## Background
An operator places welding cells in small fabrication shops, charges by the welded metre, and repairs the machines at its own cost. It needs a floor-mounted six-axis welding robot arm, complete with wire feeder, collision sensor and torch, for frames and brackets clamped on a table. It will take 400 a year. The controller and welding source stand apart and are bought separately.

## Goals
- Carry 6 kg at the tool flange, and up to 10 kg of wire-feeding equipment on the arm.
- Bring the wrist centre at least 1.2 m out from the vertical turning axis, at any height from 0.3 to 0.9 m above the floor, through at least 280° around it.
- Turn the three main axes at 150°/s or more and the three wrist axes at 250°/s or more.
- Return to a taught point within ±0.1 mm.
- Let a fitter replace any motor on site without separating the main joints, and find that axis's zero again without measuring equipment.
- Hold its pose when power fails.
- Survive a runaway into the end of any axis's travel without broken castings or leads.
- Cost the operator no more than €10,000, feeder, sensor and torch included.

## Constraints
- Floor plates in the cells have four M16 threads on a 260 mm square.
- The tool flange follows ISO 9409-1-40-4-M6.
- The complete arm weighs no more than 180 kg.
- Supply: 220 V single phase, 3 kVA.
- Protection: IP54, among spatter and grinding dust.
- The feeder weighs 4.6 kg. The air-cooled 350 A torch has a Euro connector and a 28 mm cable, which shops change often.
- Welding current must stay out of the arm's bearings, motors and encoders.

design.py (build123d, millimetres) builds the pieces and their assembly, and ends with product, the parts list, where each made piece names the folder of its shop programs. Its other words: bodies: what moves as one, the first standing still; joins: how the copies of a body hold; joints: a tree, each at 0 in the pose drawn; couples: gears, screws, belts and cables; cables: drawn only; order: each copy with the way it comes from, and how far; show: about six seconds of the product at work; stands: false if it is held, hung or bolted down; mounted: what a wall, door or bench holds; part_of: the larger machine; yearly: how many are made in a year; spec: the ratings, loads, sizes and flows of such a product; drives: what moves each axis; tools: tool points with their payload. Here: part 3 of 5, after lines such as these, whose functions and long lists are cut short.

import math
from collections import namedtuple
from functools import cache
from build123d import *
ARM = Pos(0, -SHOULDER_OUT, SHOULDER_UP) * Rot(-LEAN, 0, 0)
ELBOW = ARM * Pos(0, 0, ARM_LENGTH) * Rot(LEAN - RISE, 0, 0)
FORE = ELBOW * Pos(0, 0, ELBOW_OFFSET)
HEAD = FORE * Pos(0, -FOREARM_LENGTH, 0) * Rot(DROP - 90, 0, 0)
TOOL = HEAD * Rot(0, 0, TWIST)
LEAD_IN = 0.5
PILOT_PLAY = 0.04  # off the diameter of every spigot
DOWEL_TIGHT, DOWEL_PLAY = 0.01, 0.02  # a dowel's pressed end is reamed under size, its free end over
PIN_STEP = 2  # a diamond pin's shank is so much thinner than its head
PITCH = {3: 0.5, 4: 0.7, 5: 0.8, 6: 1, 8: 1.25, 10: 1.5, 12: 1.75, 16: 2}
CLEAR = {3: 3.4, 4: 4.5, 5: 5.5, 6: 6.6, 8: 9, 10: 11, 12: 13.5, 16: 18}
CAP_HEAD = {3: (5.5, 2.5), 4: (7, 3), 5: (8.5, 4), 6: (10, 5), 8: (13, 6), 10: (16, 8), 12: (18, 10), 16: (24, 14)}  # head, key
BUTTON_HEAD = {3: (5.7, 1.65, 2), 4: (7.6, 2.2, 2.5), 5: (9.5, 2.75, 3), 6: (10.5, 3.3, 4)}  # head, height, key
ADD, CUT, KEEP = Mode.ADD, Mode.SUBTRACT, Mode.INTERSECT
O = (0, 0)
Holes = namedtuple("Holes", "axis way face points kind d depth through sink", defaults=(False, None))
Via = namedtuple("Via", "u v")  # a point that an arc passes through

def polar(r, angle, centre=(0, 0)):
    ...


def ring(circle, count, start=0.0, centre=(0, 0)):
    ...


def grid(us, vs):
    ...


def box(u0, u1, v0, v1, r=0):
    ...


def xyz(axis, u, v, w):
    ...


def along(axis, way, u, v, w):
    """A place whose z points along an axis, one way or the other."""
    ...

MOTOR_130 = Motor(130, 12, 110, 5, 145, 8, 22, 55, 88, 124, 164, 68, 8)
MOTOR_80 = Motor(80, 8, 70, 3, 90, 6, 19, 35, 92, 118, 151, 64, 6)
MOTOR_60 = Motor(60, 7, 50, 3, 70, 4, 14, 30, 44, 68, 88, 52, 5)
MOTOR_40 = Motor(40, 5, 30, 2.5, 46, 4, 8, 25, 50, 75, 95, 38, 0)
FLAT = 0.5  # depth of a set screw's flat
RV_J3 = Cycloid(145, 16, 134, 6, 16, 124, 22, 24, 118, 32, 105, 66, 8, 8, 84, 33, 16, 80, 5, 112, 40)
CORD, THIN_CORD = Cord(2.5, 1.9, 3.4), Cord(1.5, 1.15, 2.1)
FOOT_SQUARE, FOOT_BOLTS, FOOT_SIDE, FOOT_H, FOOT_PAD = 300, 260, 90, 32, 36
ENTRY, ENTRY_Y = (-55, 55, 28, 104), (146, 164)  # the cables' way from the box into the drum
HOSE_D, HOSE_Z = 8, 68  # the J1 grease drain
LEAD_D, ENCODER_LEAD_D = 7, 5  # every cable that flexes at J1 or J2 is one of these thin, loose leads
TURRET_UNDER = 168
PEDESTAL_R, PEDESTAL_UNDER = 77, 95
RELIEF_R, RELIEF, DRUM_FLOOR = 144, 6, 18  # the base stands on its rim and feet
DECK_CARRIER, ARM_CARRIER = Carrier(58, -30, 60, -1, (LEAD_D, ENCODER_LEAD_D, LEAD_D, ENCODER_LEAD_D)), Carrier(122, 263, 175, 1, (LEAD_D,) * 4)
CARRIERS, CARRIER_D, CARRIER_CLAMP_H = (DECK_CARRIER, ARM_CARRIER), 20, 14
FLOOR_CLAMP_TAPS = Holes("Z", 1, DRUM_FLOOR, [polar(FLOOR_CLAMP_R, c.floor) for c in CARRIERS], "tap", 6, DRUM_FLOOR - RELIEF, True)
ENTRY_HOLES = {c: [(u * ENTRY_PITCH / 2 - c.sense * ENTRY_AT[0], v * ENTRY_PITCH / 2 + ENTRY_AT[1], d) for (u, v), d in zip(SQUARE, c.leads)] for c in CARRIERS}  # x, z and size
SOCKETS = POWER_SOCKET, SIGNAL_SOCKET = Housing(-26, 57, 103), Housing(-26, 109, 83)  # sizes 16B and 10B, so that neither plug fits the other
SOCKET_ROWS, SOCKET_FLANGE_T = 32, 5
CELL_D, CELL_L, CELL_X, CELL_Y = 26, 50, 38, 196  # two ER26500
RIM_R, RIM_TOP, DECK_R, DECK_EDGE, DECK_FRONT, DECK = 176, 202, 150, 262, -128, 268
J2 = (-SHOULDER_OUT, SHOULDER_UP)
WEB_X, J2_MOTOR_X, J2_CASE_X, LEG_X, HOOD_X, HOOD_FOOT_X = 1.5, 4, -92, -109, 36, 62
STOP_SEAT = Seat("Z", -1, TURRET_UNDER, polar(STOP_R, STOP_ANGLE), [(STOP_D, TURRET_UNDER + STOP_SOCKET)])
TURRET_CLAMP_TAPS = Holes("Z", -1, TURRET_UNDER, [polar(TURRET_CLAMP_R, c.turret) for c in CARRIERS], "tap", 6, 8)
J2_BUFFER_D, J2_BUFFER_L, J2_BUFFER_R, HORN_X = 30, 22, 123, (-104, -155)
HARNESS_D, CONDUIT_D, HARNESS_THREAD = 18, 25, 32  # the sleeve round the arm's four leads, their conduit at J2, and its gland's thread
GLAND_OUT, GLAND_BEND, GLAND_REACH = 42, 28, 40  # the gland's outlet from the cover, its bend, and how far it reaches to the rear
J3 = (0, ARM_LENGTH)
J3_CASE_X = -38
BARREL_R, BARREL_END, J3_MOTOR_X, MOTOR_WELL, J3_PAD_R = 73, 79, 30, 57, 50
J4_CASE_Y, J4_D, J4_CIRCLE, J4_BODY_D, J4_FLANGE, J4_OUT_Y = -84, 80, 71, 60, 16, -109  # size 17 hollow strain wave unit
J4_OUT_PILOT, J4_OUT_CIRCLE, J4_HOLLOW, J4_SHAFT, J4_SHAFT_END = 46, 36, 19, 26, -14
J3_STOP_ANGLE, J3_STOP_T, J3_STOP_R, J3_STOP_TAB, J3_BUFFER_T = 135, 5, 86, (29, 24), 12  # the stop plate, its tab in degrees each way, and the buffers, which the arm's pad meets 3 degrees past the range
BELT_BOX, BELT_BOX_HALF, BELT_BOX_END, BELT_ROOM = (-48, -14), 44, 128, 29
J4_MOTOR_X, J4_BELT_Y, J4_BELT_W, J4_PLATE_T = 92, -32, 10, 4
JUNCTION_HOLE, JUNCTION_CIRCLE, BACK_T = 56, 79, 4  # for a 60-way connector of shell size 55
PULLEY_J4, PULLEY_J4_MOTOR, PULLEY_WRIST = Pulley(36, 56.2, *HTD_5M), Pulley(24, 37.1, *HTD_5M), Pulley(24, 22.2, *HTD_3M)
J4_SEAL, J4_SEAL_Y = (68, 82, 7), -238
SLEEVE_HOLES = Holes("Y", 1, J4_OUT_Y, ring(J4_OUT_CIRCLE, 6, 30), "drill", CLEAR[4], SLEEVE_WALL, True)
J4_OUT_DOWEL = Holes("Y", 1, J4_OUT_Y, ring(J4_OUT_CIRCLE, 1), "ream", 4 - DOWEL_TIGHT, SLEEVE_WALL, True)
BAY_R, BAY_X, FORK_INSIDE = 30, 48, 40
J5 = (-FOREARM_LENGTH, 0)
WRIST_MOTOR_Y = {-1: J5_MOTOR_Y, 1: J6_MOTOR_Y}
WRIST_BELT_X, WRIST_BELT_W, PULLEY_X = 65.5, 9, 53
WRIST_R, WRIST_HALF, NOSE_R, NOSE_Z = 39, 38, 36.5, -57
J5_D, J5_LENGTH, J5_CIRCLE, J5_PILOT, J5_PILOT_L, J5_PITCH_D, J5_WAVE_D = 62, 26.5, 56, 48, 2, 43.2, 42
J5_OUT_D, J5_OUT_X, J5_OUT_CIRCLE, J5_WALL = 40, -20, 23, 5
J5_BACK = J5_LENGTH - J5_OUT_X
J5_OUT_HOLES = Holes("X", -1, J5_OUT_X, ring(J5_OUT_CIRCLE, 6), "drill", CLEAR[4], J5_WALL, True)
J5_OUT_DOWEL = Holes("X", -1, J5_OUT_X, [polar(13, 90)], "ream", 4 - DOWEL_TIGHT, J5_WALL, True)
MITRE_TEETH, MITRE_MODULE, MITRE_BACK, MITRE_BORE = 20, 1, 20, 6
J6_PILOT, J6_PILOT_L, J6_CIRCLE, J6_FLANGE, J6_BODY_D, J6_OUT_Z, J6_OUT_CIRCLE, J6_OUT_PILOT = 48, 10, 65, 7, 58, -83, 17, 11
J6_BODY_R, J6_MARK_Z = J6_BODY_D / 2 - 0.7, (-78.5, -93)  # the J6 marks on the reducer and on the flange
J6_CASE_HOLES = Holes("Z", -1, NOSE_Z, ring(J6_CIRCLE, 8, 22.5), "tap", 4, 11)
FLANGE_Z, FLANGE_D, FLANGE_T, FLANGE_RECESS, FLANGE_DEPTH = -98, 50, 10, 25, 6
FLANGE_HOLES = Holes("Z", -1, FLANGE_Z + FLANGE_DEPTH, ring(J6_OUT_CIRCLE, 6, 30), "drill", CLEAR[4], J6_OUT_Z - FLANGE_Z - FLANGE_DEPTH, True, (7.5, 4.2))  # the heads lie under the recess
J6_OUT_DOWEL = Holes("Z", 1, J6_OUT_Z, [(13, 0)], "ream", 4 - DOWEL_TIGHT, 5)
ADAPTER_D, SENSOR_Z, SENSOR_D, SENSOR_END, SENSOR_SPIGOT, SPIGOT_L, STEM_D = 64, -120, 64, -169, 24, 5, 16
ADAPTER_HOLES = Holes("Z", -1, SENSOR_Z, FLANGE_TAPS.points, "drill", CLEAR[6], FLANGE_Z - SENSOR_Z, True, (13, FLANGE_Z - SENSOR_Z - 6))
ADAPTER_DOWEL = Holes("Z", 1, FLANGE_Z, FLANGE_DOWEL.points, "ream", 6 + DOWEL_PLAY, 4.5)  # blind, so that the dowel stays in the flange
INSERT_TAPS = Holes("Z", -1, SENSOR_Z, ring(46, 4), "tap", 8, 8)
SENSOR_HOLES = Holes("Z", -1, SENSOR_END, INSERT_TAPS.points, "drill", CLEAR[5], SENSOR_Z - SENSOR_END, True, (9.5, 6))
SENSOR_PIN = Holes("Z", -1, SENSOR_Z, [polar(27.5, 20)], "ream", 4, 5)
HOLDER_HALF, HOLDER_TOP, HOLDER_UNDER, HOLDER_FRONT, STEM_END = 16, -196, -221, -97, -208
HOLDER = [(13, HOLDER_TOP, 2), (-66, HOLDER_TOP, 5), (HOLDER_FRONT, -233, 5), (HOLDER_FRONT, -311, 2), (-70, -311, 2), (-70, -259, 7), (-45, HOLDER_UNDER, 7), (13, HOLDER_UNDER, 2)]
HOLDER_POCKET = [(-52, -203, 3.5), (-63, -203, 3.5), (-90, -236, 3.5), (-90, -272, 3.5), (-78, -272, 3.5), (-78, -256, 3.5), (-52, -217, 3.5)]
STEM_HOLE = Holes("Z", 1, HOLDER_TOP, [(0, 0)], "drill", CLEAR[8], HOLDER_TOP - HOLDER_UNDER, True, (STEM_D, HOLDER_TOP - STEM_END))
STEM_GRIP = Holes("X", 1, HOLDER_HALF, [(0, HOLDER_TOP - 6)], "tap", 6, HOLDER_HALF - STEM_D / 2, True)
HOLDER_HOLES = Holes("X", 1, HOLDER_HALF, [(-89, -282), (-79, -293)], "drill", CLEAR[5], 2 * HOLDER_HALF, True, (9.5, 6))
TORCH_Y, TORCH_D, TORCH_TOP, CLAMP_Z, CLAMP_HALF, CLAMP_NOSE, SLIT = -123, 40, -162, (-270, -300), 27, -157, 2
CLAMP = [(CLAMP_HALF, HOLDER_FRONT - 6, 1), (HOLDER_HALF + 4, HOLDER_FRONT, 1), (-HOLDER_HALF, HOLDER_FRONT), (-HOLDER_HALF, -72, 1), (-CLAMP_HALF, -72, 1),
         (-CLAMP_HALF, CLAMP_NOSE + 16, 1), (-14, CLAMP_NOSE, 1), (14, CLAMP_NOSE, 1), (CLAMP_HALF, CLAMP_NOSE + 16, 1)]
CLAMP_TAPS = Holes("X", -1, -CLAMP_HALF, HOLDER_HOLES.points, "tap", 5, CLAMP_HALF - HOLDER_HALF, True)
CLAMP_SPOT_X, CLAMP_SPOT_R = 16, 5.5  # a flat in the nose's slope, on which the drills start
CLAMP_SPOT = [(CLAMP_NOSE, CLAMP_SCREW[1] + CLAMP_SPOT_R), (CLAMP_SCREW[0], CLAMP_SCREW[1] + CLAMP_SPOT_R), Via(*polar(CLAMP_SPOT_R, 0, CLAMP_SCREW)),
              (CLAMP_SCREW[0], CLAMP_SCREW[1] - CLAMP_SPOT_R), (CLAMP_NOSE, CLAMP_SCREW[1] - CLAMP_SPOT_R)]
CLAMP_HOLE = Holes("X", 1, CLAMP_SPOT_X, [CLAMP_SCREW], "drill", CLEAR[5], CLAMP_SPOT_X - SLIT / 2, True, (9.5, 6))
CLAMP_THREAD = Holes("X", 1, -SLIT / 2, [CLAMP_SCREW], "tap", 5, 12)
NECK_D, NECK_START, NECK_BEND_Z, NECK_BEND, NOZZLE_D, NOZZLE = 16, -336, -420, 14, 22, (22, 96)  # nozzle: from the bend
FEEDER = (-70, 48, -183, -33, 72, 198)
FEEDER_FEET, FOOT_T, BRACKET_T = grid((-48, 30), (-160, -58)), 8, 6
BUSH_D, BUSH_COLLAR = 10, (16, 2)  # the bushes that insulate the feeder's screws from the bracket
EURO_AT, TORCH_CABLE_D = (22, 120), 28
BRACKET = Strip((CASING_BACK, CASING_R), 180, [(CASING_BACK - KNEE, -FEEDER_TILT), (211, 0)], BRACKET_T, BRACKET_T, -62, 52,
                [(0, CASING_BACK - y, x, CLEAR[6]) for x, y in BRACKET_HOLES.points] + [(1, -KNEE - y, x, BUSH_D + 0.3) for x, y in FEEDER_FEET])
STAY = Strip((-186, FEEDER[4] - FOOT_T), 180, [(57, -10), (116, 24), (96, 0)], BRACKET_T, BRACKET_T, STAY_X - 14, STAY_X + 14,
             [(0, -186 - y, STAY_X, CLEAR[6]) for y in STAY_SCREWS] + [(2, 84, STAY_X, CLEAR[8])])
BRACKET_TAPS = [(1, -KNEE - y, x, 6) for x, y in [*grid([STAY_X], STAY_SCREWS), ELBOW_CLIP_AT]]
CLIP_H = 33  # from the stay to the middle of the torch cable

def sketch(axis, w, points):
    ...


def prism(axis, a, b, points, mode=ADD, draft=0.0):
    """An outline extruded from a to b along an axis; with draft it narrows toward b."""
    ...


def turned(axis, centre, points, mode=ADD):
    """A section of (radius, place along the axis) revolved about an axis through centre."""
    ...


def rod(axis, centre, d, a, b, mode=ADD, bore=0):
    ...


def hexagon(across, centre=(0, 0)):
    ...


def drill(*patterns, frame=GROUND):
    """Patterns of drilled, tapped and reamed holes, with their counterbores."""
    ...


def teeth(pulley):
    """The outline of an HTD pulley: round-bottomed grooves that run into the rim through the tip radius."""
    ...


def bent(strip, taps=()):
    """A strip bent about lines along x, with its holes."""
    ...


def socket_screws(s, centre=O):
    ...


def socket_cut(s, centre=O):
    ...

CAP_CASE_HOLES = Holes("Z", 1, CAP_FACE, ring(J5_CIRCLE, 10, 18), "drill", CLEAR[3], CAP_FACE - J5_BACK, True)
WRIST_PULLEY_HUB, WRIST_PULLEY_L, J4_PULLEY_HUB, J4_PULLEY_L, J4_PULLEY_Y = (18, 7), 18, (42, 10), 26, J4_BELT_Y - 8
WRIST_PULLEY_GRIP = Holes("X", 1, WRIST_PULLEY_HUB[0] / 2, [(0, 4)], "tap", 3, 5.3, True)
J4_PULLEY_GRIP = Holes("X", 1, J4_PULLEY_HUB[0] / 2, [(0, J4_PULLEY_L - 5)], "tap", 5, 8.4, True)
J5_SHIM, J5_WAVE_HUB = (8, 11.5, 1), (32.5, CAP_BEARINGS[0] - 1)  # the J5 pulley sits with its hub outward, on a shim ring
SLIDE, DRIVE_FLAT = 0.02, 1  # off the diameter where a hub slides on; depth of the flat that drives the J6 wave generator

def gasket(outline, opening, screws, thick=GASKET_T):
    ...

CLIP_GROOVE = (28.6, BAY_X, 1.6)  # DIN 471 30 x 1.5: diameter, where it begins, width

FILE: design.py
def adapter_section():
    pilot, r, inside, c = (FLANGE_RECESS - PILOT_PLAY) / 2, ADAPTER_D / 2, SENSOR_SPIGOT / 2, LEAD_IN
    return [(0, FLANGE_Z + 2.5), (pilot - c, FLANGE_Z + 2.5), (pilot, FLANGE_Z + 2.5 - c), (pilot, FLANGE_Z), (r, FLANGE_Z), (r, SENSOR_Z + c), (r - c, SENSOR_Z),
            (inside + c, SENSOR_Z), (inside, SENSOR_Z + c), (inside, SENSOR_Z + SPIGOT_L + 0.5), (0, SENSOR_Z + SPIGOT_L + 0.5)]


def make_insulating_adapter():  # keeps the welding current out of the wrist
    with BuildPart() as adapter:
        turned("Z", (0, 0), adapter_section())
        drill(ADAPTER_HOLES, ADAPTER_DOWEL, INSERT_TAPS, SENSOR_PIN)
    return adapter.part


POCKET_DEPTH = 1.5


def make_torch_holder():
    with BuildPart() as holder:
        prism("X", -HOLDER_HALF, HOLDER_HALF, HOLDER)
        for side in (-1, 1):
            prism("X", side * HOLDER_HALF, side * (HOLDER_HALF - POCKET_DEPTH), HOLDER_POCKET, CUT)
        drill(STEM_HOLE, STEM_GRIP._replace(depth=STEM_GRIP.depth + 0.7), HOLDER_HOLES)
    return holder.part


CLAMP_RELIEF = (-HOLDER_HALF, HOLDER_FRONT)


def make_torch_clamp():
    with BuildPart() as clamp:
        prism("Z", *CLAMP_Z, CLAMP)
        rod("Z", (0, TORCH_Y), TORCH_D, *CLAMP_Z, CUT)
        rod("Z", CLAMP_RELIEF, 8, *CLAMP_Z, CUT)
        prism("Z", *CLAMP_Z, box(-SLIT / 2, SLIT / 2, CLAMP_NOSE - 1, TORCH_Y), CUT)
        prism("X", CLAMP_SPOT_X, CLAMP_HALF, CLAMP_SPOT, CUT)
        drill(CLAMP_TAPS, CLAMP_HOLE, CLAMP_THREAD)
    return clamp.part


def make_feeder_bracket():
    with BuildPart() as bracket:
        bent(BRACKET, BRACKET_TAPS)
    return bracket.part


def make_cable_stay():
    with BuildPart() as stay:
        bent(STAY)
    return stay.part


# ================================================================ bought parts
RUN = 0.05  # radial play inside bought units


def tapped(points, way, face, d, depth):
    return Holes("Z", way, face, points, "tap", d, depth)


def threads(*patterns):
    return [{"male": False, "d": h.d, "pitch": PITCH[h.d], "from": list(xyz(h.axis, *p, h.face)), "to": list(xyz(h.axis, *p, h.face - h.way * h.depth))} for h in patterns for p in h.points]


def male(d, length, pitch=None):
    return [{"male": True, "d": d, "pitch": pitch or PITCH[d], "from": [0, 0, 0], "to": [0, 0, -length]}]


def make_screw(size):
    """ISO 4762 cap screws ("M5x16"), ISO 7380 button screws ("B5x10") and ISO 4026 set screws ("S3x5")."""
    d, length = map(int, size[1:].split("x"))
    r, c = d / 2, min(0.12 * d, 0.6)
    shank = [(0, -length), (r - c, -length), (r, c - length), (r, 0)]
    with BuildPart() as screw:
        if size[0] == "M":
            (head, key), top = CAP_HEAD[d], d
            turned("Z", O, shank + [(head / 2, 0), (head / 2, 0.9 * d), (head / 2 - 0.09 * d, d), (0, d)])
        elif size[0] == "B":
            head, top, key = BUTTON_HEAD[d]
            turned("Z", O, shank + [(head / 2, 0), (head / 2, 0.15 * top), Via(0.37 * head, 0.68 * top), (0.7 * key, top), (0, top)])
        else:
            key, top = d / 2, 0
            turned("Z", O, shank + [(0, 0)])
        prism("Z", top, top - 0.5 * (top or d), hexagon(key), CUT)
    return screw.part


def make_floor_bolt():
    return make_screw(f"M16x{FOOT_PAD}")


def make_nut(d, across, high):
    with BuildPart() as nut:
        prism("Z", 0, high, hexagon(across))
        rod("Z", O, d, 0, high, CUT)
    return nut.part


def make_tube(bore_d, outside, length):
    with BuildPart() as tube:
        rod("Z", O, outside, 0, length, bore=bore_d)
    return tube.part


def make_stud(d, length):
    with BuildPart() as stud:
        rod("Z", O, d, 0, -length)
        chamfer(stud.edges().sort_by(Axis.Z)[0], 0.12 * d)
    return stud.part


def make_dowel(d, length):
    with BuildPart() as dowel:
        turned("Z", O, [(0, 0), (0.4 * d, 0), (d / 2, 0.1 * d), (d / 2, length - 0.1 * d), (0.4 * d, length), (0, length)])
    return dowel.part


def make_diamond_pin(d, length):
    """Beside a main reducer's pilot. Its g6 head is relieved along x, the line to the pilot, so it sets the angle only."""
    land, r, shank, flank = d / 5, (d - 0.01) / 2, (d - PIN_STEP) / 2, math.tan(math.radians(30))
    with BuildPart() as pin:
        turned("Z", O, [(0, length / 2), (r, length / 2), (r, length - 2), (r - 1, length), (0, length)])
        prism("Z", length / 2, length, [(way * x, way * y) for way in (1, -1) for x, y in ((land / 2, -r), (land / 2 + r * flank, 0), (land / 2, r))], KEEP)
        turned("Z", O, [(0, 0), (shank - LEAD_IN, 0), (shank, 1), (shank, length / 2), (0, length / 2)])
    return pin.part


def make_o_ring(bore_d, cord=CORD):
    with BuildPart() as seal:
        Torus((bore_d + cord.d) / 2, cord.d / 2)
    return seal.part


def ring_groove(bore_d, face, floor):
    rod("Z", O, bore_d + CORD.d + CORD.wide, face, floor, CUT, bore=bore_d + CORD.d - CORD.wide)


def make_bearing_ring(size, outer):
    """The inner ring with its raceway, or the outer one with its shields and the balls that run in that raceway."""
    bore_d, outside, wide = size
    split = bore_d / 2 + 0.16 * (outside - bore_d)
    rim = outside / 2 - 0.14 * (outside - bore_d)
    mid, track, deep = wide / 2, 0.2 * wide, 0.06 * (outside - bore_d)
    with BuildPart() as race:
        if outer:
            turned("Z", O, [(split + RUN, 0.4), (rim, 0.4), (rim, 0), (outside / 2, 0, 0.3), (outside / 2, wide, 0.3), (rim, wide), (rim, wide - 0.4), (split + RUN, wide - 0.4),
                            (split + RUN, mid + track - RUN), Via(split + RUN - deep, mid), (split + RUN, mid - track + RUN)])
        else:
            turned("Z", O, [(bore_d / 2, 0, 0.3), (split, 0), (split, mid - track), Via(split - deep, mid), (split, mid + track), (split, wide), (bore_d / 2, wide, 0.3)])
    return race.part


def make_lip_seal():
    inside, outside, wide = J4_SEAL[0] / 2, (J4_SEAL[1] + 0.3) / 2, J4_SEAL[2]  # its rubber case is 0.3 over the bore
    with BuildPart() as seal:
        turned("Z", O, [(outside, 0), (outside, wide), (inside + 1, wide), (inside - 0.15, 2), (inside + 1, 0.8), (inside + 2.6, 0.8), (inside + 2.6, wide - 2), (outside - 1.8, wide - 2), (outside - 1.8, 0)])
    return seal.part


def motor_bolts(m):
    return ring(m.circle, 2 if m is MOTOR_40 else 4, 45)


def motor_shell(m, a, b, shrink):
    """A length of a motor's body, its corners notched for the screws."""
    half = m.frame / 2 - shrink
    prism("Z", -a, -b, box(-half, half, -half, half, 0.1 * m.frame))
    reach = m.circle / 2 / math.sqrt(2) - CAP_HEAD[m.screw][0] / 2 - 0.8
    for turn in range(4):
        prism("Z", -a, -b, [(*polar(v, 90 * turn + 90, polar(u, 90 * turn)), r) for u, v, r in box(reach, m.frame, reach, m.frame, m.screw)], CUT)


def motor_plug(m, encoder):
    """Where a motor's power or encoder plug takes its lead: x, z, and the plug's size."""
    size = {130: 30, 80: 16, 60: 13, 40: 9}[m.frame] * (0.75 if encoder else 1)
    if encoder:
        return max(m.cap / 2 + 1.9 * size, m.frame / 2 + 4), -(m.brake + m.length) / 2, size
    return m.frame / 2 + 1.1 * size, size / 2 + 5 - m.stack, size


def make_motor_stator(m):
    x, z, size = motor_plug(m, False)
    with BuildPart() as stator:
        motor_shell(m, m.flange, m.stack, 0.02 * m.frame)
        if m.frame > 100:  # its round frame shows between the corner ribs
            with BuildPart(mode=CUT):
                for turn in (0, 90):
                    prism("Z", -m.flange - 5, 14 - m.stack, [polar(v, turn + 90, polar(u, turn)) for u, v, _ in box(-m.frame, m.frame, -0.22 * m.frame, 0.22 * m.frame)])
                rod("Z", O, 0.94 * m.frame, 0, -m.stack, CUT)
        prism("Z", 0, -m.flange, box(-m.frame / 2, m.frame / 2, -m.frame / 2, m.frame / 2, (0.13 if m.frame > 60 else 0.05) * m.frame))
        turned("Z", O, [(0, 0), ((m.pilot - PILOT_PLAY) / 2, 0), ((m.pilot - PILOT_PLAY) / 2, m.pilot_h - LEAD_IN), (m.pilot / 2 - LEAD_IN, m.pilot_h), (0, m.pilot_h)])
        turned("X", (0, z), [(0, m.frame / 4), (size / 2, m.frame / 4), (size / 2, x - 0.4 * size), (0.4 * size, x - 0.35 * size), (0.4 * size, x), (0, x)])
        rod("Z", O, m.shaft + 2 * RUN, m.pilot_h, -m.stack, CUT)
        rod("Z", O, 0.46 * m.frame + 1, -m.flange - 4 + RUN, 6 - m.stack - RUN, CUT)
        drill(Holes("Z", 1, 0, motor_bolts(m), "drill", CLEAR[m.screw], m.flange, True))
    return stator.part


def make_motor_brake(m):
    with BuildPart() as brake:
        motor_shell(m, m.stack, m.brake, 0.035 * m.frame)
        chamfer(brake.edges().group_by(Axis.Z)[0], 0.02 * m.frame)
        rod("Z", O, m.shaft + 2 * RUN, -m.stack, -m.brake, CUT)
        rod("Z", O, 0.6 * m.frame + 1, -m.stack - 5.5, -m.stack - 9.5, CUT)
    return brake.part


SHIELD_SCREWS = ring(74, 4, 33)  # on the J3 motor's end shield


def motor_screw_seats(m):
    """The screw heads on a large motor's end shield, and on three sides of its frame."""
    side, z = 0.48 * m.frame, 7 - m.stack
    return [along("Z", -1, *at, -m.brake) for at in ring(0.8 * m.frame, 4, 22)] + [along("X", -1, 0.28 * m.frame * way, z, -side) for way in (-1, 1)] + [along("Y", way, -0.12 * m.frame, z, way * side) for way in (-1, 1)]


def make_screw_head(d):  # of a screw that belongs to a bought unit
    with BuildPart() as head:
        turned("Z", O, [(0, 0), (d / 2, 0), (d / 2, 0.3 * d, 0.2 * d), (0, 0.3 * d)])
        prism("Z", 0.1 * d, 0.3 * d, hexagon(0.35 * d), CUT)
    return head.part


def make_motor_encoder(m):
    x, z, size = motor_plug(m, True)
    with BuildPart() as encoder:
        turned("Z", O, [(0, -m.brake), (m.cap / 2, -m.brake), (m.cap / 2 - 1, -m.length, 0.06 * m.cap), (0, -m.length)])
        turned("X", (0, z), [(0, 0), (size / 2, 0), (size / 2, x - 0.4 * size), (0.4 * size, x - 0.35 * size), (0.4 * size, x), (0, x)])
        rod("Z", O, 0.6 * m.cap + 1, -m.brake, -m.brake - 9, CUT)
    return encoder.part


def shaft_tap(m):
    return tapped([O], 1, m.shaft_l, 6 if m.frame > 100 else 5, 15)


def make_motor_rotor(m):
    """Shaft with its key or flat, magnets, brake disc and encoder disc."""
    with BuildPart() as rotor:
        turned("Z", O, [(0, m.shaft_l), (m.shaft / 2 - 0.3, m.shaft_l), (m.shaft / 2, m.shaft_l - 0.3), (m.shaft / 2, -m.brake - 5), (0, -m.brake - 5)])
        rod("Z", O, 0.46 * m.frame, -m.flange - 4, 6 - m.stack)
        rod("Z", O, 0.6 * m.frame, -m.stack - 6, -m.stack - 9)
        rod("Z", O, 0.6 * m.cap, -m.brake - 5, -m.brake - 7)
        if m.key:
            prism("X", 0, m.shaft / 2 + 0.4 * m.key, box(-m.key / 2, m.key / 2, m.pilot_h + 2, m.shaft_l - 2, m.key / 2))
        else:
            prism("Z", m.pilot_h + 2, m.shaft_l, box(m.shaft / 2 - FLAT, m.shaft, -m.shaft, m.shaft), CUT)
        if m.frame > 60:
            drill(shaft_tap(m))
    return rotor.part


def keyed_bore(m, a, b):
    rod("Z", O, m.shaft + 0.02, a, b, CUT)
    if m.key:
        prism("Z", a, b, box(0, m.shaft / 2 + 0.4 * m.key + 0.2, -m.key / 2 - 0.02, m.key / 2 + 0.02), CUT)


def make_input_gear(rv, m):
    """Sold with the reducer; it sits on the motor's key and an axial screw holds it."""
    hub, r = m.shaft / 2 + 7, rv.gear_d / 2
    with BuildPart() as gear:
        turned("Z", O, [(0, m.pilot_h + 3), (hub, m.pilot_h + 3), (hub, m.shaft_l + 2), (r - 2, m.shaft_l + 7), (r - 2, rv.gear_l - 16), (r, rv.gear_l - 14), (r, rv.gear_l - 1), (r - 1, rv.gear_l), (0, rv.gear_l)])
        keyed_bore(m, 0, m.shaft_l)
        rod("Z", O, CLEAR[rv.gear_screw], 0, rv.gear_l, CUT)
    return gear.part


def make_cycloid_case(rv):
    """The pin ring, with the outer races of its two angular contact bearings and the output's lip seal."""
    pilot, inside, end = (rv.pilot - PILOT_PLAY) / 2, rv.out_d / 2 + RUN, 0.1 - rv.pilot_l
    with BuildPart() as case:
        turned("Z", O, [(inside, end), (pilot - LEAD_IN, end), (pilot, end + LEAD_IN), (pilot, 0), (rv.d / 2, 0), (rv.d / 2, rv.flange - 1), (rv.d / 2 - 1, rv.flange), (rv.nose_d / 2, rv.flange),
                        (rv.nose_d / 2, rv.nose - 1), (rv.nose_d / 2 - 1, rv.nose), (inside, rv.nose), (inside, 8), (inside - 6, 8), (inside - 6, -8), (inside, -8)])
        ring_groove(rv.case_ring, end, CORD.deep - rv.pilot_l)
        drill(Holes("Z", 1, rv.flange, ring(rv.circle, rv.count, 180 / rv.count), "drill", CLEAR[rv.screw], rv.flange, True))
    return case.part


def output_taps(rv):
    return tapped(ring(rv.out_circle, 6, 30), 1, rv.out_z, rv.out_screw, 2 * rv.out_screw)


def make_cycloid_output(rv, m):
    """The carrier, with its cranks and lobed discs."""
    r, start, hub = (rv.out_d - PILOT_PLAY) / 2, 1 - rv.pilot_l, m.shaft / 2 + 8.5
    with BuildPart() as carrier:
        turned("Z", O, [(hub, -rv.hub_l), (rv.hub_d / 2, -rv.hub_l), (rv.hub_d / 2, start), (r, start), (r, -8 - RUN), (r - 6, -8 - RUN), (r - 6, 8 + RUN), (r, 8 + RUN), (r, rv.out_z - LEAD_IN),
                        (r - LEAD_IN, rv.out_z), (rv.gear_d / 2 + 0.5, rv.out_z), (rv.gear_d / 2 + 0.5, 18 - rv.hub_l), (hub, 18 - rv.hub_l)])
        ring_groove(rv.out_ring, rv.out_z, rv.out_z - CORD.deep)
        drill(output_taps(rv), Holes("Z", 1, rv.out_z, ring(rv.out_circle, 1), "drill", rv.dowel + DOWEL_PLAY, rv.dowel + 0.5))  # its floor shuts the diamond pin in
    return carrier.part


def dowel_hole(holes, way, face):
    """Where a dowel of the driven piece enters a strain wave unit's output."""
    return Holes("Z", way, face, holes.points, "drill", 4 + DOWEL_PLAY, 5.5)


# The J4 unit: z = 0 at its seat in the elbow, the output toward +z.
J4_OUT = J4_CASE_Y - J4_OUT_Y
J4_OUT_TAPS = tapped(SLEEVE_HOLES.points, 1, J4_OUT, 4, 9)


def make_j4_circular_spline():
    r, body = (J4_D - PILOT_PLAY) / 2, J4_BODY_D / 2
    with BuildPart() as case:
        turned("Z", O, [(15 + RUN, -22), (body, -22), (body, 0), (r - LEAD_IN, 0), (r, LEAD_IN), (r, J4_FLANGE), (31 + RUN, J4_FLANGE), (31 + RUN, 6), (24 + RUN, 6), (24 + RUN, -18), (15 + RUN, -18)])
        drill(Holes("Z", 1, J4_FLANGE, ring(J4_CIRCLE, 8, 22.5), "drill", CLEAR[4], J4_FLANGE, True))
    return case.part


def make_j4_flexspline():
    with BuildPart() as output:
        turned("Z", O, [(23, -17.9), (24, -17.9), (24, 6 + RUN), (31, 6 + RUN), (31, J4_OUT + 3), (J4_OUT_PILOT / 2, J4_OUT + 3), (J4_OUT_PILOT / 2, J4_OUT), (J4_HOLLOW / 2, J4_OUT),
                        (J4_HOLLOW / 2, 11), (J4_SHAFT / 2 + RUN, 11), (J4_SHAFT / 2 + RUN, 4), (23, 4)])
        drill(J4_OUT_TAPS, dowel_hole(J4_OUT_DOWEL, 1, J4_OUT))
    return output.part


def make_j4_wave_generator():
    end, shoulder, r = J4_CASE_Y - J4_SHAFT_END, J4_CASE_Y - J4_PULLEY_Y, J4_SHAFT / 2 - 0.01
    with BuildPart() as wave:
        turned("Z", O, [(J4_HOLLOW / 2, end), (r, end), (r, shoulder), (15, shoulder), (15, -17.9), (23 - RUN, -17.9), (23 - RUN, -9), (r, -9), (r, 10.9), (J4_HOLLOW / 2, 10.9)])
        prism("Z", end, end + 10, box(J4_SHAFT / 2 - FLAT, J4_SHAFT, -9, 9), CUT)
    return wave.part


# The J5 unit: z runs outward from the middle of the wrist.
J5_CASE_TAPS = tapped(CAP_CASE_HOLES.points, 1, J5_BACK, 3, 7)
J5_OUT_TAPS = tapped(J5_OUT_HOLES.points, -1, -J5_OUT_X, 4, 8)
J5_RACE, J5_CUP = (25, 28), (31.5, J5_WAVE_HUB[1])  # where its crossed rollers and its flexspline's cup begin and end


def make_j5_circular_spline():
    r, out, cup, (a, b), mouth = (J5_D - PILOT_PLAY) / 2, J5_OUT_D / 2 + RUN, J5_PITCH_D / 2 + RUN, J5_RACE, J5_BACK - J5_PILOT_L
    with BuildPart() as case:
        turned("Z", O, [(J5_PILOT / 2, J5_BACK), (r, J5_BACK), (r, a - 2 + LEAD_IN), (r - LEAD_IN, a - 2), (out, a - 2), (out, a), (out + 3, a), (out + 3, b), (out, b), (out, b + 2 - RUN), (cup, b + 2 - RUN),
                        (cup, mouth), (J5_PILOT / 2, mouth)])
        drill(J5_CASE_TAPS)
    return case.part


def make_j5_flexspline():
    r, cup, inside, (a, b), (floor, end) = (J5_OUT_D - PILOT_PLAY) / 2, J5_PITCH_D / 2, J5_WAVE_D / 2 + RUN, J5_RACE, J5_CUP
    with BuildPart() as output:
        turned("Z", O, [(0, -J5_OUT_X), (r, -J5_OUT_X), (r, a + RUN), (r + 3, a + RUN), (r + 3, b - RUN), (r, b - RUN), (r, b + 2), (cup, b + 2), (cup, end), (inside, end), (inside, floor), (7.5, floor), (7.5, 22.5), (0, 22.5)])
        drill(J5_OUT_TAPS, dowel_hole(J5_OUT_DOWEL._replace(points=[(u, -v) for u, v in J5_OUT_DOWEL.points]), -1, -J5_OUT_X))
    return output.part


J5_WAVE_GRIP = Holes("X", 1, 7, [(0, J5_WAVE_HUB[0] + 3)], "tap", 3, 3.5, True)


def make_j5_wave_generator():  # it sits against the shaft's collar
    with BuildPart() as wave:
        rod("Z", O, J5_WAVE_D, J5_CUP[1] - 5.2, J5_CUP[1])
        rod("Z", O, 2 * J5_WAVE_GRIP.face, *J5_WAVE_HUB)
        rod("Z", O, 8, *J5_WAVE_HUB, CUT)
        drill(J5_WAVE_GRIP)
    return wave.part

# The J6 unit: z = 0 at its seat on the wrist head, the output toward +z.
J6_OUT = NOSE_Z - J6_OUT_Z
J6_OUT_TAPS = tapped(FLANGE_HOLES.points, 1, J6_OUT, 4, 8)


def make_j6_circular_spline():
    pilot, flange = (J6_PILOT - PILOT_PLAY) / 2, J6_FLANGE + 4
    with BuildPart() as case:
        turned("Z", O, [(10, -J6_PILOT_L), (pilot - LEAD_IN, -J6_PILOT_L), (pilot, LEAD_IN - J6_PILOT_L), (pilot, 0), (NOSE_R, 0), (NOSE_R, flange, 1), (J6_BODY_R, flange), (J6_BODY_R, J6_OUT, 1), (20 + RUN, J6_OUT),
                        (20 + RUN, 20), (21.5, 20), (21.5, 16), (18 + RUN, 16), (18 + RUN, -8), (10, -8)])
        drill(Holes("Z", 1, flange, J6_CASE_HOLES.points, "drill", CLEAR[4], flange, True, (8.2, 4)))
        for centre in ring(J6_BODY_D - 7, 12, 15):  # the screws of its crossed roller bearing
            rod("Z", centre, 5, J6_OUT, J6_OUT + 3)
    return case.part


def make_j6_flexspline():
    with BuildPart() as output:
        turned("Z", O, [(17, -7.9), (18, -7.9), (18, 16 + RUN), (21.5 - RUN, 16 + RUN), (21.5 - RUN, 20 - RUN), (20, 20 - RUN), (20, J6_OUT), (J6_OUT_PILOT / 2, J6_OUT), (J6_OUT_PILOT / 2, J6_OUT - 2),
                        (3.5, J6_OUT - 2), (3.5, 14), (17, 14)])
        drill(J6_OUT_TAPS, dowel_hole(J6_OUT_DOWEL, 1, J6_OUT))
    return output.part


J6_WAVE_HUB = (-9.5, 4.5)


def make_j6_wave_generator():  # it slides on the shaft's flat, and a screw, reached through the output, draws it against the shoulder
    mouth, end = J6_WAVE_HUB
    with BuildPart() as wave:
        rod("Z", O, 2 * (17 - RUN), -7.5, 1)
        rod("Z", O, 13, mouth, end)
        with BuildPart(mode=CUT):
            rod("Z", O, 8, mouth, end - 3)
            prism("Z", mouth, end, box(4 - DRIVE_FLAT + SLIDE, 8, -4, 4), CUT)
            turned("Z", O, [(0, mouth), (4.2, mouth), (4.2, mouth + 0.6), (3.8 - DRIVE_FLAT, mouth + 2), (0, mouth + 2)])
        rod("Z", O, CLEAR[3], mouth, end, CUT)
    return wave.part


MITRE_GRIP = Holes("X", 1, 8, [(0, MITRE_BACK - 4)], "tap", 3, 5.5, True)


def make_mitre_gear():
    """Straight teeth that run to the apex at the origin; the hub lies toward +z."""
    pitch_r = MITRE_MODULE * MITRE_TEETH / 2
    slant, angle = pitch_r * math.sqrt(2), math.radians(20)  # the cone's length is also the radius of the equivalent spur gear

    def flank(height):
        at = math.acos(min(slant * math.cos(angle) / (slant + height), 1))
        half = (math.pi * MITRE_MODULE / 4 - 0.04) / slant + math.tan(angle) - angle - math.tan(at) + at
        return math.tan(math.pi / 4 + math.atan(height / slant)), math.degrees(half) * (slant + height) / (pitch_r + height / math.sqrt(2))

    flanks = [flank(h * MITRE_MODULE) for h in (-1.25, -0.6, 0, 0.55, 1.1)]
    tooth = [(r, -a) for r, a in flanks] + flanks[::-1]
    with BuildPart() as gear:
        loft([sketch("Z", z, [polar(r * z, a + 360 * k / MITRE_TEETH) for k in range(MITRE_TEETH) for r, a in tooth]) for z in (6, MITRE_BACK + 1)], ruled=True)
        turned("Z", O, [(MITRE_BORE / 2, 7.8), (6.1, 7.8), (7.4, 6.5), (10.7, 9.3), (8, 12), (8, MITRE_BACK), (MITRE_BORE / 2, MITRE_BACK)], KEEP)
        drill(MITRE_GRIP)
    return gear.part


def motor_pulley_sizes(m):
    """The pulley, where its teeth begin and end along the motor's shaft, and its set screw."""
    if m is MOTOR_60:
        mid = BELT_BOX[1] + J4_PLATE_T - J4_BELT_Y
        return PULLEY_J4_MOTOR, mid - 6, mid + 6, Holes("X", 1, 15, [(0, mid - 11.5)], "tap", 4, 6.5, True)
    mid = WRIST_BELT_X - BAY_X
    return PULLEY_WRIST, mid - 5.5, mid + 5.5, Holes("X", 1, 9, [(0, mid - 9.5)], "tap", 3, 5.5, True)


def make_motor_pulley(m):
    pulley, a, b, grip = motor_pulley_sizes(m)
    with BuildPart() as wheel:
        prism("Z", a, b, teeth(pulley))
        for z in (a - 1, b):
            rod("Z", O, pulley.d + 5, z, z + 1)
        rod("Z", O, 2 * grip.face, 2 * grip.points[0][1] - a + 1, a - 1)
        keyed_bore(m, 0, b + 1)
        drill(grip)
    return wheel.part


def make_j4_pulley():
    hub = J4_PULLEY_L - J4_PULLEY_HUB[1]
    with BuildPart() as pulley:
        prism("Z", 0, hub, teeth(PULLEY_J4))
        rod("Z", O, J4_PULLEY_HUB[0], hub, J4_PULLEY_L)
        rod("Z", O, J4_SHAFT, 0, J4_PULLEY_L, CUT)
        drill(J4_PULLEY_GRIP)
    return pulley.part


def make_wrist_pulley():  # its nose bears on a bearing's inner ring
    hub_d, hub = WRIST_PULLEY_HUB
    with BuildPart() as pulley:
        prism("Z", hub, WRIST_PULLEY_L, teeth(PULLEY_WRIST))
        turned("Z", O, [(0, 0), (5.75, 0), (5.75, 1), (hub_d / 2, 1), (hub_d / 2, hub), (0, hub)])
        rod("Z", O, 8, 0, WRIST_PULLEY_L, CUT)
        drill(WRIST_PULLEY_GRIP)
    return pulley.part


def make_belt(span, d0, d1, wide, thick):  # its back, on the tips of two pulleys span apart along x; the teeth are left off
    angle = math.degrees(math.acos((d0 - d1) / 2 / span))
    with BuildPart() as belt:
        for grow, mode in ((thick, ADD), (0.01, CUT)):
            r0, r1 = d0 / 2 + grow, d1 / 2 + grow
            prism("Z", -wide / 2, wide / 2, [polar(r0, angle), Via(-r0, 0), polar(r0, -angle), polar(r1, -angle, (span, 0)), Via(span + r1, 0), polar(r1, angle, (span, 0))], mode)
    return belt.part


def make_circlip():
    with BuildPart() as clip:
        rod("Z", O, 36, 0, 1.5, bore=CLIP_GROOVE[0])
        prism("Z", 0, 1.5, box(10, 20, -2, 2), CUT)
    return clip.part


def make_eye_bolt():  # DIN 580 M10
    with BuildPart() as eye:
        turned("Z", O, [(0, -17), (5, -17), (5, 0), (12.5, 0), (12.5, 4), (6, 9), (0, 9)])
        with Locations(Pos(0, 0, 23.5) * Rot(0, 90, 0)):
            Torus(17.5, 4.5)
    return eye.part


def make_grease_nipple():  # DIN 71412 A, M6
    with BuildPart() as nipple:
        turned("Z", O, [(0.7, -5), (3, -5), (3, 3), (2.2, 4), (2.2, 6), Via(3.2, 8.3), (2, 10.5), (0.7, 10.5)])
        prism("Z", 0, 3, hexagon(7))
        rod("Z", O, 1.4, -5, 11, CUT)
    return nipple.part


def make_grease_plug():  # DIN 906, M6
    with BuildPart() as plug:
        turned("Z", O, [(0, -6), (2.5, -6), (3, -5.5), (3, 0), (0, 0)])
        prism("Z", 0, -3, hexagon(3), CUT)
    return plug.part


ELBOW_DROP, ELBOW_REACH, UNION_L, UNION_TAIL = PEDESTAL_UNDER - HOSE_Z, 20, 16, 20
UNION_PLUG = tapped([O], 1, UNION_L, 6, 13)


def make_drain_elbow():  # its outlet swivels
    with BuildPart() as elbow:
        rod("Z", O, 8, -8, 0)
        prism("Z", 0, ELBOW_DROP - 8, hexagon(13))
        rod("Z", O, 13, ELBOW_DROP - 8, ELBOW_DROP + 7)
        rod("X", (0, ELBOW_DROP), 12, 0, ELBOW_REACH)
        rod("Z", O, 5, -8, ELBOW_DROP + 3, CUT)
        rod("X", (0, ELBOW_DROP), 5, 0, ELBOW_REACH, CUT)
    return elbow.part


def make_drain_union():
    with BuildPart() as union:
        turned("Z", O, [(0, 0), (5, 0), (5, -8), (3.5, -8), (3.5, -UNION_TAIL), (0, -UNION_TAIL)])
        prism("Z", 0, UNION_L, hexagon(14))
        rod("Z", O, 5, -UNION_TAIL, UNION_L, CUT)
        rod("Z", O, 6, UNION_L - UNION_PLUG.depth, UNION_L, CUT)
    return union.part


def make_j2_buffer():  # on a steel plate with an M8 stud
    with BuildPart() as buffer:
        turned("Z", O, [(0, -10), (4, -10), (4, 0), (J2_BUFFER_D / 2, 0), (J2_BUFFER_D / 2, J2_BUFFER_L, 3), (0, J2_BUFFER_L)])
    return buffer.part


def make_j3_buffer():  # a cap on an end of the stop's tab, which lies toward -y
    start = RV_J3.d / 2 + 2.5
    with BuildPart() as cap:
        prism("Z", -8, 8, box(start, J3_STOP_R + 2, -10, J3_BUFFER_T, 2))
        prism("Z", -J3_STOP_T / 2, J3_STOP_T / 2, box(start, J3_STOP_R, -10, 0), CUT)
    return cap.part


def make_bush():
    (collar, thick), r, long = BUSH_COLLAR, BUSH_D / 2, BRACKET_T - 0.2
    with BuildPart() as bush:
        turned("Z", O, [(3.2, -long), (r, -long), (r, 0), (collar / 2, 0), (collar / 2, thick), (3.2, thick)])
    return bush.part


def make_gland(thread, cable, across, high):
    with BuildPart() as gland:
        turned("Z", O, [(0, -8), (thread / 2, -8), (thread / 2, 0.45 * high), (0.48 * across, 0.45 * high), (0.48 * across, high, 0.22 * across), (0, high)])
        prism("Z", 0, 4, hexagon(across))
        prism("Z", 0.4 * high, 0.7 * high, hexagon(across))
        rod("Z", O, cable + 0.4, -8, high, CUT)
    return gland.part


def make_harness_gland():  # its outlet swivels; an insert grips the four leads, and a collar their conduit
    rise, outside = GLAND_OUT - GLAND_BEND, HARNESS_THREAD - 2
    with BuildPart() as gland:
        rod("Z", O, HARNESS_THREAD, -11, 0)
        prism("Z", 0, 7, hexagon(HARNESS_THREAD + 4))
        rod("Z", O, outside, 7, rise)
        rod("X", (0, GLAND_OUT), outside + 4, GLAND_BEND, GLAND_REACH)
        for d, mode in ((outside, ADD), (HARNESS_D, CUT)):
            revolve(Face(Wire.make_circle(d / 2, Plane.XY.offset(rise))), Axis((GLAND_BEND, 0, rise), (0, 1, 0)), 90, mode=mode)
        rod("Z", O, HARNESS_D, -11, rise, CUT)
        rod("X", (0, GLAND_OUT), CONDUIT_D + 0.4, GLAND_BEND, GLAND_REACH, CUT)
    return gland.part


CONDUIT_RISE, CONDUIT_BEND = 26, 30
CONDUIT_INSERT = 20  # degrees of the bend, at its outlet, in which a rubber insert seals and grips the lead


def make_conduit_elbow():
    with BuildPart() as elbow:
        turned("Z", O, [(0, -8), (8, -8), (8, 0), (15, 0), (15, 8), (13, 9), (13, CONDUIT_RISE), (0, CONDUIT_RISE)])
        for d, angle, mode in ((26, 90, ADD), (LEAD_D, 90, CUT), (11, 90 - CONDUIT_INSERT, CUT)):
            revolve(Face(Wire.make_circle(d / 2, Plane.XY.offset(CONDUIT_RISE))), Axis((CONDUIT_BEND, 0, CONDUIT_RISE), (0, 1, 0)), angle, mode=mode)
        rod("Z", O, 11, -8, CONDUIT_RISE, CUT)
    return elbow.part


def socket_flange(s):
    return box(-s.span / 2 - 5, s.span / 2 + 5, -21.5, 21.5, 5)


def socket_holes(s):
    return Holes("Z", 1, SOCKET_FLANGE_T, socket_screws(s), "drill", CLEAR[4], SOCKET_FLANGE_T, True)


def make_socket(s):
    """A heavy-duty bulkhead housing with its insert and two latches."""
    half = s.span / 2 - 5
    contacts = [(grid((-28, 28), (-10, 0, 10)), 6), (grid(range(-16, 17, 4), (-9, -3, 3, 9)), 2.5)] if s is POWER_SOCKET else [(grid(range(-18, 19, 6), range(-10, 11, 4)), 2.5)]
    with BuildPart() as socket:
        prism("Z", 0, SOCKET_FLANGE_T, socket_flange(s))
        prism("Z", SOCKET_FLANGE_T, 29, box(-half, half, -21.5, 21.5, 4))
        prism("Z", 20, 29, box(4.5 - half, half - 4.5, -18, 18, 2), CUT)
        prism("Z", -16, 27, box(7.5 - half, half - 7.5, -17, 17, 2))
        for side in (-1, 1):
            for edge in (-1, 1):
                prism("Y", edge * 21.5, edge * 23.5, [(side * (half - back), z, r) for back, z, r in ((20.5, 12, 4), (0.5, 14, 2), (0.5, 40, 2), (16.5, 40, 4))])
            rod("Y", (side * (half - 5.5), 36), 6, -22, 22)
        drill(socket_holes(s), *(Holes("Z", 1, 27, points, "drill", d, 6) for points, d in contacts))
    return socket.part


def make_socket_gasket(s):
    return gasket(socket_flange(s), socket_cut(s), socket_holes(s)._replace(d=4))


def make_cable_entry():
    """A slit rubber block, 1 mm larger all round than its window, that grips the cables."""
    x0, x1, z0, z1 = ENTRY
    with BuildPart() as entry:
        prism("Y", *ENTRY_Y, box(x0 - 1, x1 + 1, z0 - 1, z1 + 1, 16))
        for x, z, d in [*ENTRY_HOLES[DECK_CARRIER], *ENTRY_HOLES[ARM_CARRIER], (0, HOSE_Z, HOSE_D)]:
            rod("Y", (x, z), d, *ENTRY_Y, CUT)
    return entry.part


def make_cell_pad():
    with BuildPart() as pad:
        prism("Z", 0, -3, box(-24, 24, -CELL_L / 2, CELL_L / 2))
    return pad.part


JUNCTION_SHELL, JUNCTION_BODY, JUNCTION_BRANCH, JUNCTION_OUTLET = JUNCTION_HOLE - 1, 58, 14, (44, 58)  # the branches' height; the outlet's reach and height
JUNCTION_GRIP = (20, 32)  # the cord grip behind the socket, which holds the wrist leads: across, and how far it reaches into the elbow


def make_junction():
    """The socket, coupling nut, plug and angled backshell where the arm's harness divides into the four motors' leads. Its 60 contacts stand on a 5.5 pitch."""
    shell, body, (reach, high), (grip, deep) = JUNCTION_SHELL / 2, JUNCTION_BODY / 2, JUNCTION_OUTLET, JUNCTION_GRIP
    with BuildPart() as junction:
        prism("Z", 0, 4, box(-35, 35, -35, 35, 6))
        turned("Z", O, [(0, -deep), (grip / 2, -deep, 1), (grip / 2, 8 - deep), (shell, -12), (shell, 0), (body, 0), (body, 24), (body + 4, 24, 1), (body + 4, 42, 1), (25, 42), (25, high + 16, 8), (0, high + 16)])
        rod("Y", (0, high), HARNESS_D + 10, 0, -reach)
        drill(Holes("Z", 1, 4, ring(JUNCTION_CIRCLE, 4, 45), "drill", CLEAR[4], 4, True))
    return junction.part


SENSOR_LEAD, SWITCH_SIDE, SWITCH_SCREWS = (5, -52, -134), 23, grid((-39, -29), (-139,))
STEM_TAP = tapped([O], -1, STEM_END, 8, 15)


def make_collision_sensor():
    r, pilot = SENSOR_D / 2, (SENSOR_SPIGOT - PILOT_PLAY) / 2
    with BuildPart() as sensor:
        turned("Z", O, [(0, SENSOR_Z + SPIGOT_L), (pilot - LEAD_IN, SENSOR_Z + SPIGOT_L), (pilot, SENSOR_Z + SPIGOT_L - LEAD_IN), (pilot, SENSOR_Z), (r, SENSOR_Z, 1), (r, SENSOR_END + 14), (r - 2, SENSOR_END + 11),
                        (r - 2, SENSOR_END, 1), (0, SENSOR_END)])
        for side in (-1, 1):
            prism("Z", SENSOR_Z, SENSOR_END + 11, box(side * (r - 2), side * (r + 2), -r, r), CUT)
        rod("Z", SENSOR_PIN.points[0], SENSOR_PIN.d - DOWEL_PLAY, SENSOR_Z, SENSOR_Z + SENSOR_PIN.depth - 1)
        rod("Z", O, STEM_D - PILOT_PLAY, SENSOR_END, STEM_END)
        prism("Z", HOLDER_TOP, STEM_END, box(STEM_D / 2 - 1, STEM_D, -8, 8), CUT)
        drill(STEM_TAP, SENSOR_HOLES)
    return sensor.part


def make_sensor_boot():
    with BuildPart() as boot:
        turned("Z", O, [(STEM_D / 2, SENSOR_END), (28.5, SENSOR_END), (28.5, SENSOR_END - 4, 2), (22, SENSOR_END - 4), (21, SENSOR_END - 9, 2), (14, SENSOR_END - 9), (13, SENSOR_END - 15, 2), (STEM_D / 2, SENSOR_END - 15)])
    return boot.part


def make_sensor_switch():
    x, y, z = SENSOR_LEAD
    with BuildPart() as switch:
        prism("Y", -15, y + 8, box(-15, SWITCH_SIDE, z - 13, z + 13, 5))
        rod("Y", (x, z), 20, y + 8, y)
        rod("Z", O, SENSOR_D, SENSOR_Z, SENSOR_END, CUT)
    return switch.part


def make_torch_body():
    r, at = TORCH_D / 2, (0, TORCH_Y)
    with BuildPart() as body:
        turned("Z", at, [(0, TORCH_TOP), (r - 1, TORCH_TOP, 3), (r + 1.5, TORCH_TOP - 22, 30), (r + 1.5, CLAMP_Z[0]), (r, CLAMP_Z[0]), (r, CLAMP_Z[1] - 3), (0, CLAMP_Z[1] - 3)])
    return body.part


def make_torch_buttons():
    """The inching switch on the front of the torch's body."""
    with BuildPart() as keys:
        prism("X", -12, 12, [(TORCH_Y - 10, -204), (TORCH_Y - 31, -210, 2), (TORCH_Y - 31, -246, 2), (TORCH_Y - 10, -252)])
        rod("Z", (0, TORCH_Y), TORCH_D + 3, TORCH_TOP, CLAMP_Z[0], CUT)
    return keys.part


def make_torch_knob():
    with BuildPart() as knob:
        turned("X", (0, 0), [(0, 10), (8, 10), (8, TORCH_D / 2 + 4, 1.5), (3, TORCH_D / 2 + 4), (3, TORCH_D / 2 + 2.5), (0, TORCH_D / 2 + 2.5)])
        rod("Z", O, TORCH_D + 3, -10, 10, CUT)
    return knob.part


def make_torch_nut():
    top = CLAMP_Z[1] - 3
    with BuildPart() as nut:
        turned("Z", (0, TORCH_Y), [(NECK_D / 2, top), (19.5, top, 2), (19.5, NECK_START + 4, 3), (11, NECK_START + 4), (11, NECK_START - 3, 1), (NECK_D / 2, NECK_START - 3)])
        add([Solid.make_cylinder(2.5, 22, Plane((*centre, top - 26))) for centre in ring(42, 12, 15, (0, TORCH_Y))], mode=CUT)
    return nut.part


NECK_R = 80
NOZZLE_AT = Pos(0, TORCH_Y, NECK_BEND_Z) * Rot(NECK_BEND, 0, 0)  # its -z runs to the wire's end


def make_torch_neck():
    lead = NECK_R * math.tan(math.radians(NECK_BEND / 2))
    with BuildPart() as neck:
        rod("Z", (0, TORCH_Y), NECK_D, CLAMP_Z[1] - 3, NECK_BEND_Z + lead, bore=6)
        revolve(neck.faces().sort_by(Axis.Z)[0], Axis((0, TORCH_Y + NECK_R, NECK_BEND_Z + lead), (1, 0, 0)), NECK_BEND)
        extrude(neck.faces().filter_by(GeomType.PLANE).sort_by(Axis.Z)[0], NOZZLE[0] + 30 - lead)
    return neck.part


def make_gas_nozzle():
    r, (a, b) = NOZZLE_D / 2, NOZZLE
    with BuildPart() as nozzle:
        turned("Z", O, [(NECK_D / 2, -a), (r + 0.5, -a, 1), (r + 0.5, -a - 16), (r + 1.2, -a - 17), (r + 1.2, -a - 23), (r, -a - 24), (r, 26 - b), (r - 2, -b), (r - 3.5, -b), (r - 1.5, 26 - b), (r - 1.5, -a - 30), (NECK_D / 2, -a - 30)])
    return nozzle.part


def make_contact_tip():
    a, b = NOZZLE[0] + 30, NOZZLE[1] - 1
    with BuildPart() as tip:
        turned("Z", O, [(0.6, -a), (6, -a), (6, -a - 14), (4, -a - 16), (4, 6 - b), (2.5, -b), (0.6, -b)])
    return tip.part


FEEDER_WALL = 8  # where the feeder's door meets its case
FEEDER_TAPS = tapped(FEEDER_FEET, -1, FEEDER[4], 6, 13)
INLET_AT, INLET_END = (14, 146), 106
DOOR_KNOB, DOOR_SCREW, PLUG_BUTTON_Y = (-106, 117), (-41, 190), -240
PLUG_END, EURO_Y, EURO_THREAD = -304, FEEDER[2] - 22, 33  # Euro torch connector, M33 x 2


def make_feeder_case():
    x0, x1, y0, y1, z0, z1 = FEEDER
    with BuildPart() as case:
        prism("X", x0, FEEDER_WALL, box(y0, y1, z0, z1, 4))
        prism("X", FEEDER_WALL, x1 - 2, box(y0 + 2, y1 - 2, z0, z0 + 18))
        rod("Y", (-34, 132), 26, y0, y0 - 6)
        drill(FEEDER_TAPS)
    return case.part


def make_feeder_door():
    x0, x1, y0, y1, z0, z1 = FEEDER
    with BuildPart() as door:
        prism("X", FEEDER_WALL, x1, box(y0, y1, z0, z1, 4))
        fillet(door.edges().group_by(Axis.X)[-1], 2)
        prism("X", FEEDER_WALL, x1 - 2, box(y0 + 2, y1 - 2, z0 - 1, z1 - 2, 2), CUT)
        prism("X", x1 - 3, x1, box(y0 + 33, y1 - 22, z0 + 44, z0 + 90, 5), CUT)
        rod("X", DOOR_KNOB, 28, x1 - 2, x1)
        prism("Y", y0 - 1, y0 + 3, box(0, x1 - 6, z0 - 1, EURO_AT[1] + 20, 3), CUT)
        rod("Y", INLET_AT, 24, y1 - 3, y1, CUT)
    return door.part


def make_feeder_knob():  # the door's catch
    x = FEEDER[1]
    with BuildPart() as knob:
        turned("X", DOOR_KNOB, [(0, x), (5, x), (5, x + 3), (10, x + 3), (10, x + 10, 2), (0, x + 10)])
        for centre in ring(22, 6, 0, DOOR_KNOB):
            rod("X", centre, 5, x + 3, x + 10, CUT)
    return knob.part


def make_feeder_drive():
    """The drive plate with its four rolls."""
    x0, x1, y0, y1, z0, z1 = FEEDER
    with BuildPart() as drive:
        prism("X", FEEDER_WALL, 18, box(y0 + 3, y1 - 4, z0 + 18, z1 - 22, 5))
        prism("X", FEEDER_WALL, 40, box(y0 + 1, y0 + 26, z0 + 18, EURO_AT[1] + 18, 2))
        for centre in grid((y0 + 58, y0 + 100), (EURO_AT[1] - 10, EURO_AT[1] + 21)):
            turned("X", centre, [(0, 18), (15, 18), (15, 32, 1), (6, 32), (6, 40, 1), (0, 40)])
    return drive.part


def make_feeder_inlet():
    y = FEEDER[3] - 4
    with BuildPart() as inlet:
        turned("Y", (INLET_AT[0] + 5, INLET_AT[1]), [(2, y), (6, y), (6, y + 8), (12, y + 10), (12, y + 84), (9, y + 90), (9, INLET_END, 2), (2, INLET_END)])
    return inlet.part


def make_euro_socket():
    with BuildPart() as socket:
        turned("Y", EURO_AT, [(0, FEEDER[2] + 1), (14, FEEDER[2] + 1), (14, EURO_Y + 1), (EURO_THREAD / 2, EURO_Y), (EURO_THREAD / 2, EURO_Y - 12), (0, EURO_Y - 12)])
    return socket.part


def make_torch_plug():
    y = EURO_Y
    with BuildPart() as plug:
        turned("Y", EURO_AT, [(0, y - 12), (EURO_THREAD / 2, y - 12), (EURO_THREAD / 2, y), (21, y, 3), (21, y - 20, 2), (19, y - 22), (19, y - 60, 20), (16, PLUG_END, 1), (0, PLUG_END)])
    return plug.part


def make_plug_button():
    with BuildPart() as button:
        prism("X", 0, 23, box(-9, 9, -5, 5, 3))
        rod("Y", O, 38, -10, 10, CUT)
    return button.part


def make_power_boot():
    with BuildPart() as boot:
        turned("Y", (-50, FEEDER[4] + 14), [(0, FEEDER[2]), (5, FEEDER[2]), (5, FEEDER[2] - 10), (10, FEEDER[2] - 12), (10, FEEDER[2] - 30, 3), (6, FEEDER[2] - 38, 2), (0, FEEDER[2] - 38)])
    return boot.part


def make_gas_nipple():
    y = FEEDER[3]
    with BuildPart() as nipple:
        turned("Y", (-18, 172), [(2, y), (7, y), (7, y + 5), (3.5, y + 5), (3.5, y + 13), (4.5, y + 13), (3, y + 18), (2, y + 18)])
    return nipple.part


def make_harness_clip(d, high):  # a lined, hinged ring on a post with an M6 stud; the harness runs along x
    r = d / 2 + 0.2
    with BuildPart() as clip:
        rod("X", (0, high), 2 * r + 6, -6, 6)
        prism("Z", 0, high - r, hexagon(10))
        rod("Z", O, 6, 0, -7)
        rod("X", (0, high), 2 * r, -6, 6, CUT)
    return clip.part


CLIP_TAP = tapped([O], -1, 0, 8, 11)


def make_cable_clip():
    """A two-screw pipe clip with an M8 boss; the cable runs along y."""
    r = TORCH_CABLE_D / 2 + 1.5
    with BuildPart() as clip:
        rod("Y", (0, CLIP_H), 2 * r + 5, -10, 10)
        prism("Y", -10, 10, box(-r - 16, r + 16, CLIP_H - 3, CLIP_H + 3, 1))
        for side in (-1, 1):
            turned("Z", (side * (r + 9), 0), [(0, CLIP_H - 12), (3, CLIP_H - 12), (3, CLIP_H + 3), (5.5, CLIP_H + 3), (5.5, CLIP_H + 8, 2), (0, CLIP_H + 8)])
        prism("Z", 0, CLIP_H - r, hexagon(14))
        rod("Y", (0, CLIP_H), 2 * r, -10, 10, CUT)
        drill(CLIP_TAP)
    return clip.part


# ================================================================ where the parts sit
J1_CASE = along("Z", -1, 0, 0, TURRET_UNDER)
J2_CASE = along("X", -1, *J2, J2_CASE_X)
J2_OUTPUT = ARM * along("X", -1, 0, 0, J2_CASE_X)
J3_CASE = ELBOW * along("X", -1, 0, 0, J3_CASE_X)
J3_OUTPUT = ARM * along("X", -1, *J3, J3_CASE_X)
J4_UNIT = FORE * along("Y", -1, 0, 0, J4_CASE_Y)
J4_PULLEY = FORE * along("Y", 1, 0, 0, J4_PULLEY_Y)
J5_UNIT = FORE * along("X", -1, *J5, 0)
J5_OUTPUT = HEAD * along("X", -1, 0, 0, 0)
CROSS = HEAD * along("X", 1, 0, 0, 0)
CROSS_SHAFT_AT = CROSS * Rot(0, 0, 180 / MITRE_TEETH)  # a gap faces the other gear's tooth
J6_INPUT = HEAD * along("Z", -1, 0, 0, 0)
J6_UNIT = HEAD * along("Z", -1, 0, 0, NOSE_Z)
J6_OUTPUT = TOOL * along("Z", -1, 0, 0, NOSE_Z)
WRIST_PLATE = {side: FORE * along("X", side, y, 0, side * BAY_X) for side, y in WRIST_MOTOR_Y.items()}
MOTORS = {
    "J1": (MOTOR_130, along("Z", -1, 0, 0, DECK)),
    "J2": (MOTOR_130, along("X", -1, *J2, J2_MOTOR_X)),
    "J3": (MOTOR_80, ELBOW * along("X", -1, 0, 0, J3_MOTOR_X) * Rot(0, 0, 90)),
    "J4": (MOTOR_60, FORE * along("Y", -1, J4_MOTOR_X, 0, BELT_BOX[1] + J4_PLATE_T) * Rot(0, 0, -90)),
    "J5": (MOTOR_40, WRIST_PLATE[-1] * Rot(0, 0, 180)),
    "J6": (MOTOR_40, WRIST_PLATE[1]),
}
M1, M2, M3, M4, M5, M6 = (place for _, place in MOTORS.values())
J3_STOP_AT = J3_CASE * Pos(0, 0, RV_J3.flange) * Rot(0, 0, -J3_STOP_ANGLE)
J3_BUFFERS = [J3_STOP_AT * Pos(0, 0, J3_STOP_T / 2) * Rot(flip, 0, 0) * Rot(0, 0, end) for flip, end in zip((0, 180), J3_STOP_TAB)]
FLOOR_CLAMPS = [Pos(*at, DRUM_FLOOR) * Rot(0, 0, c.floor + 90) for at, c in zip(FLOOR_CLAMP_TAPS.points, CARRIERS)]
TURRET_CLAMPS = [Pos(*at, TURRET_UNDER) * Rot(0, 0, c.turret + 90) * Rot(180, 0, 0) for at, c in zip(TURRET_CLAMP_TAPS.points, CARRIERS)]
STOP_PIN = Pos(*STOP_SEAT.centre)
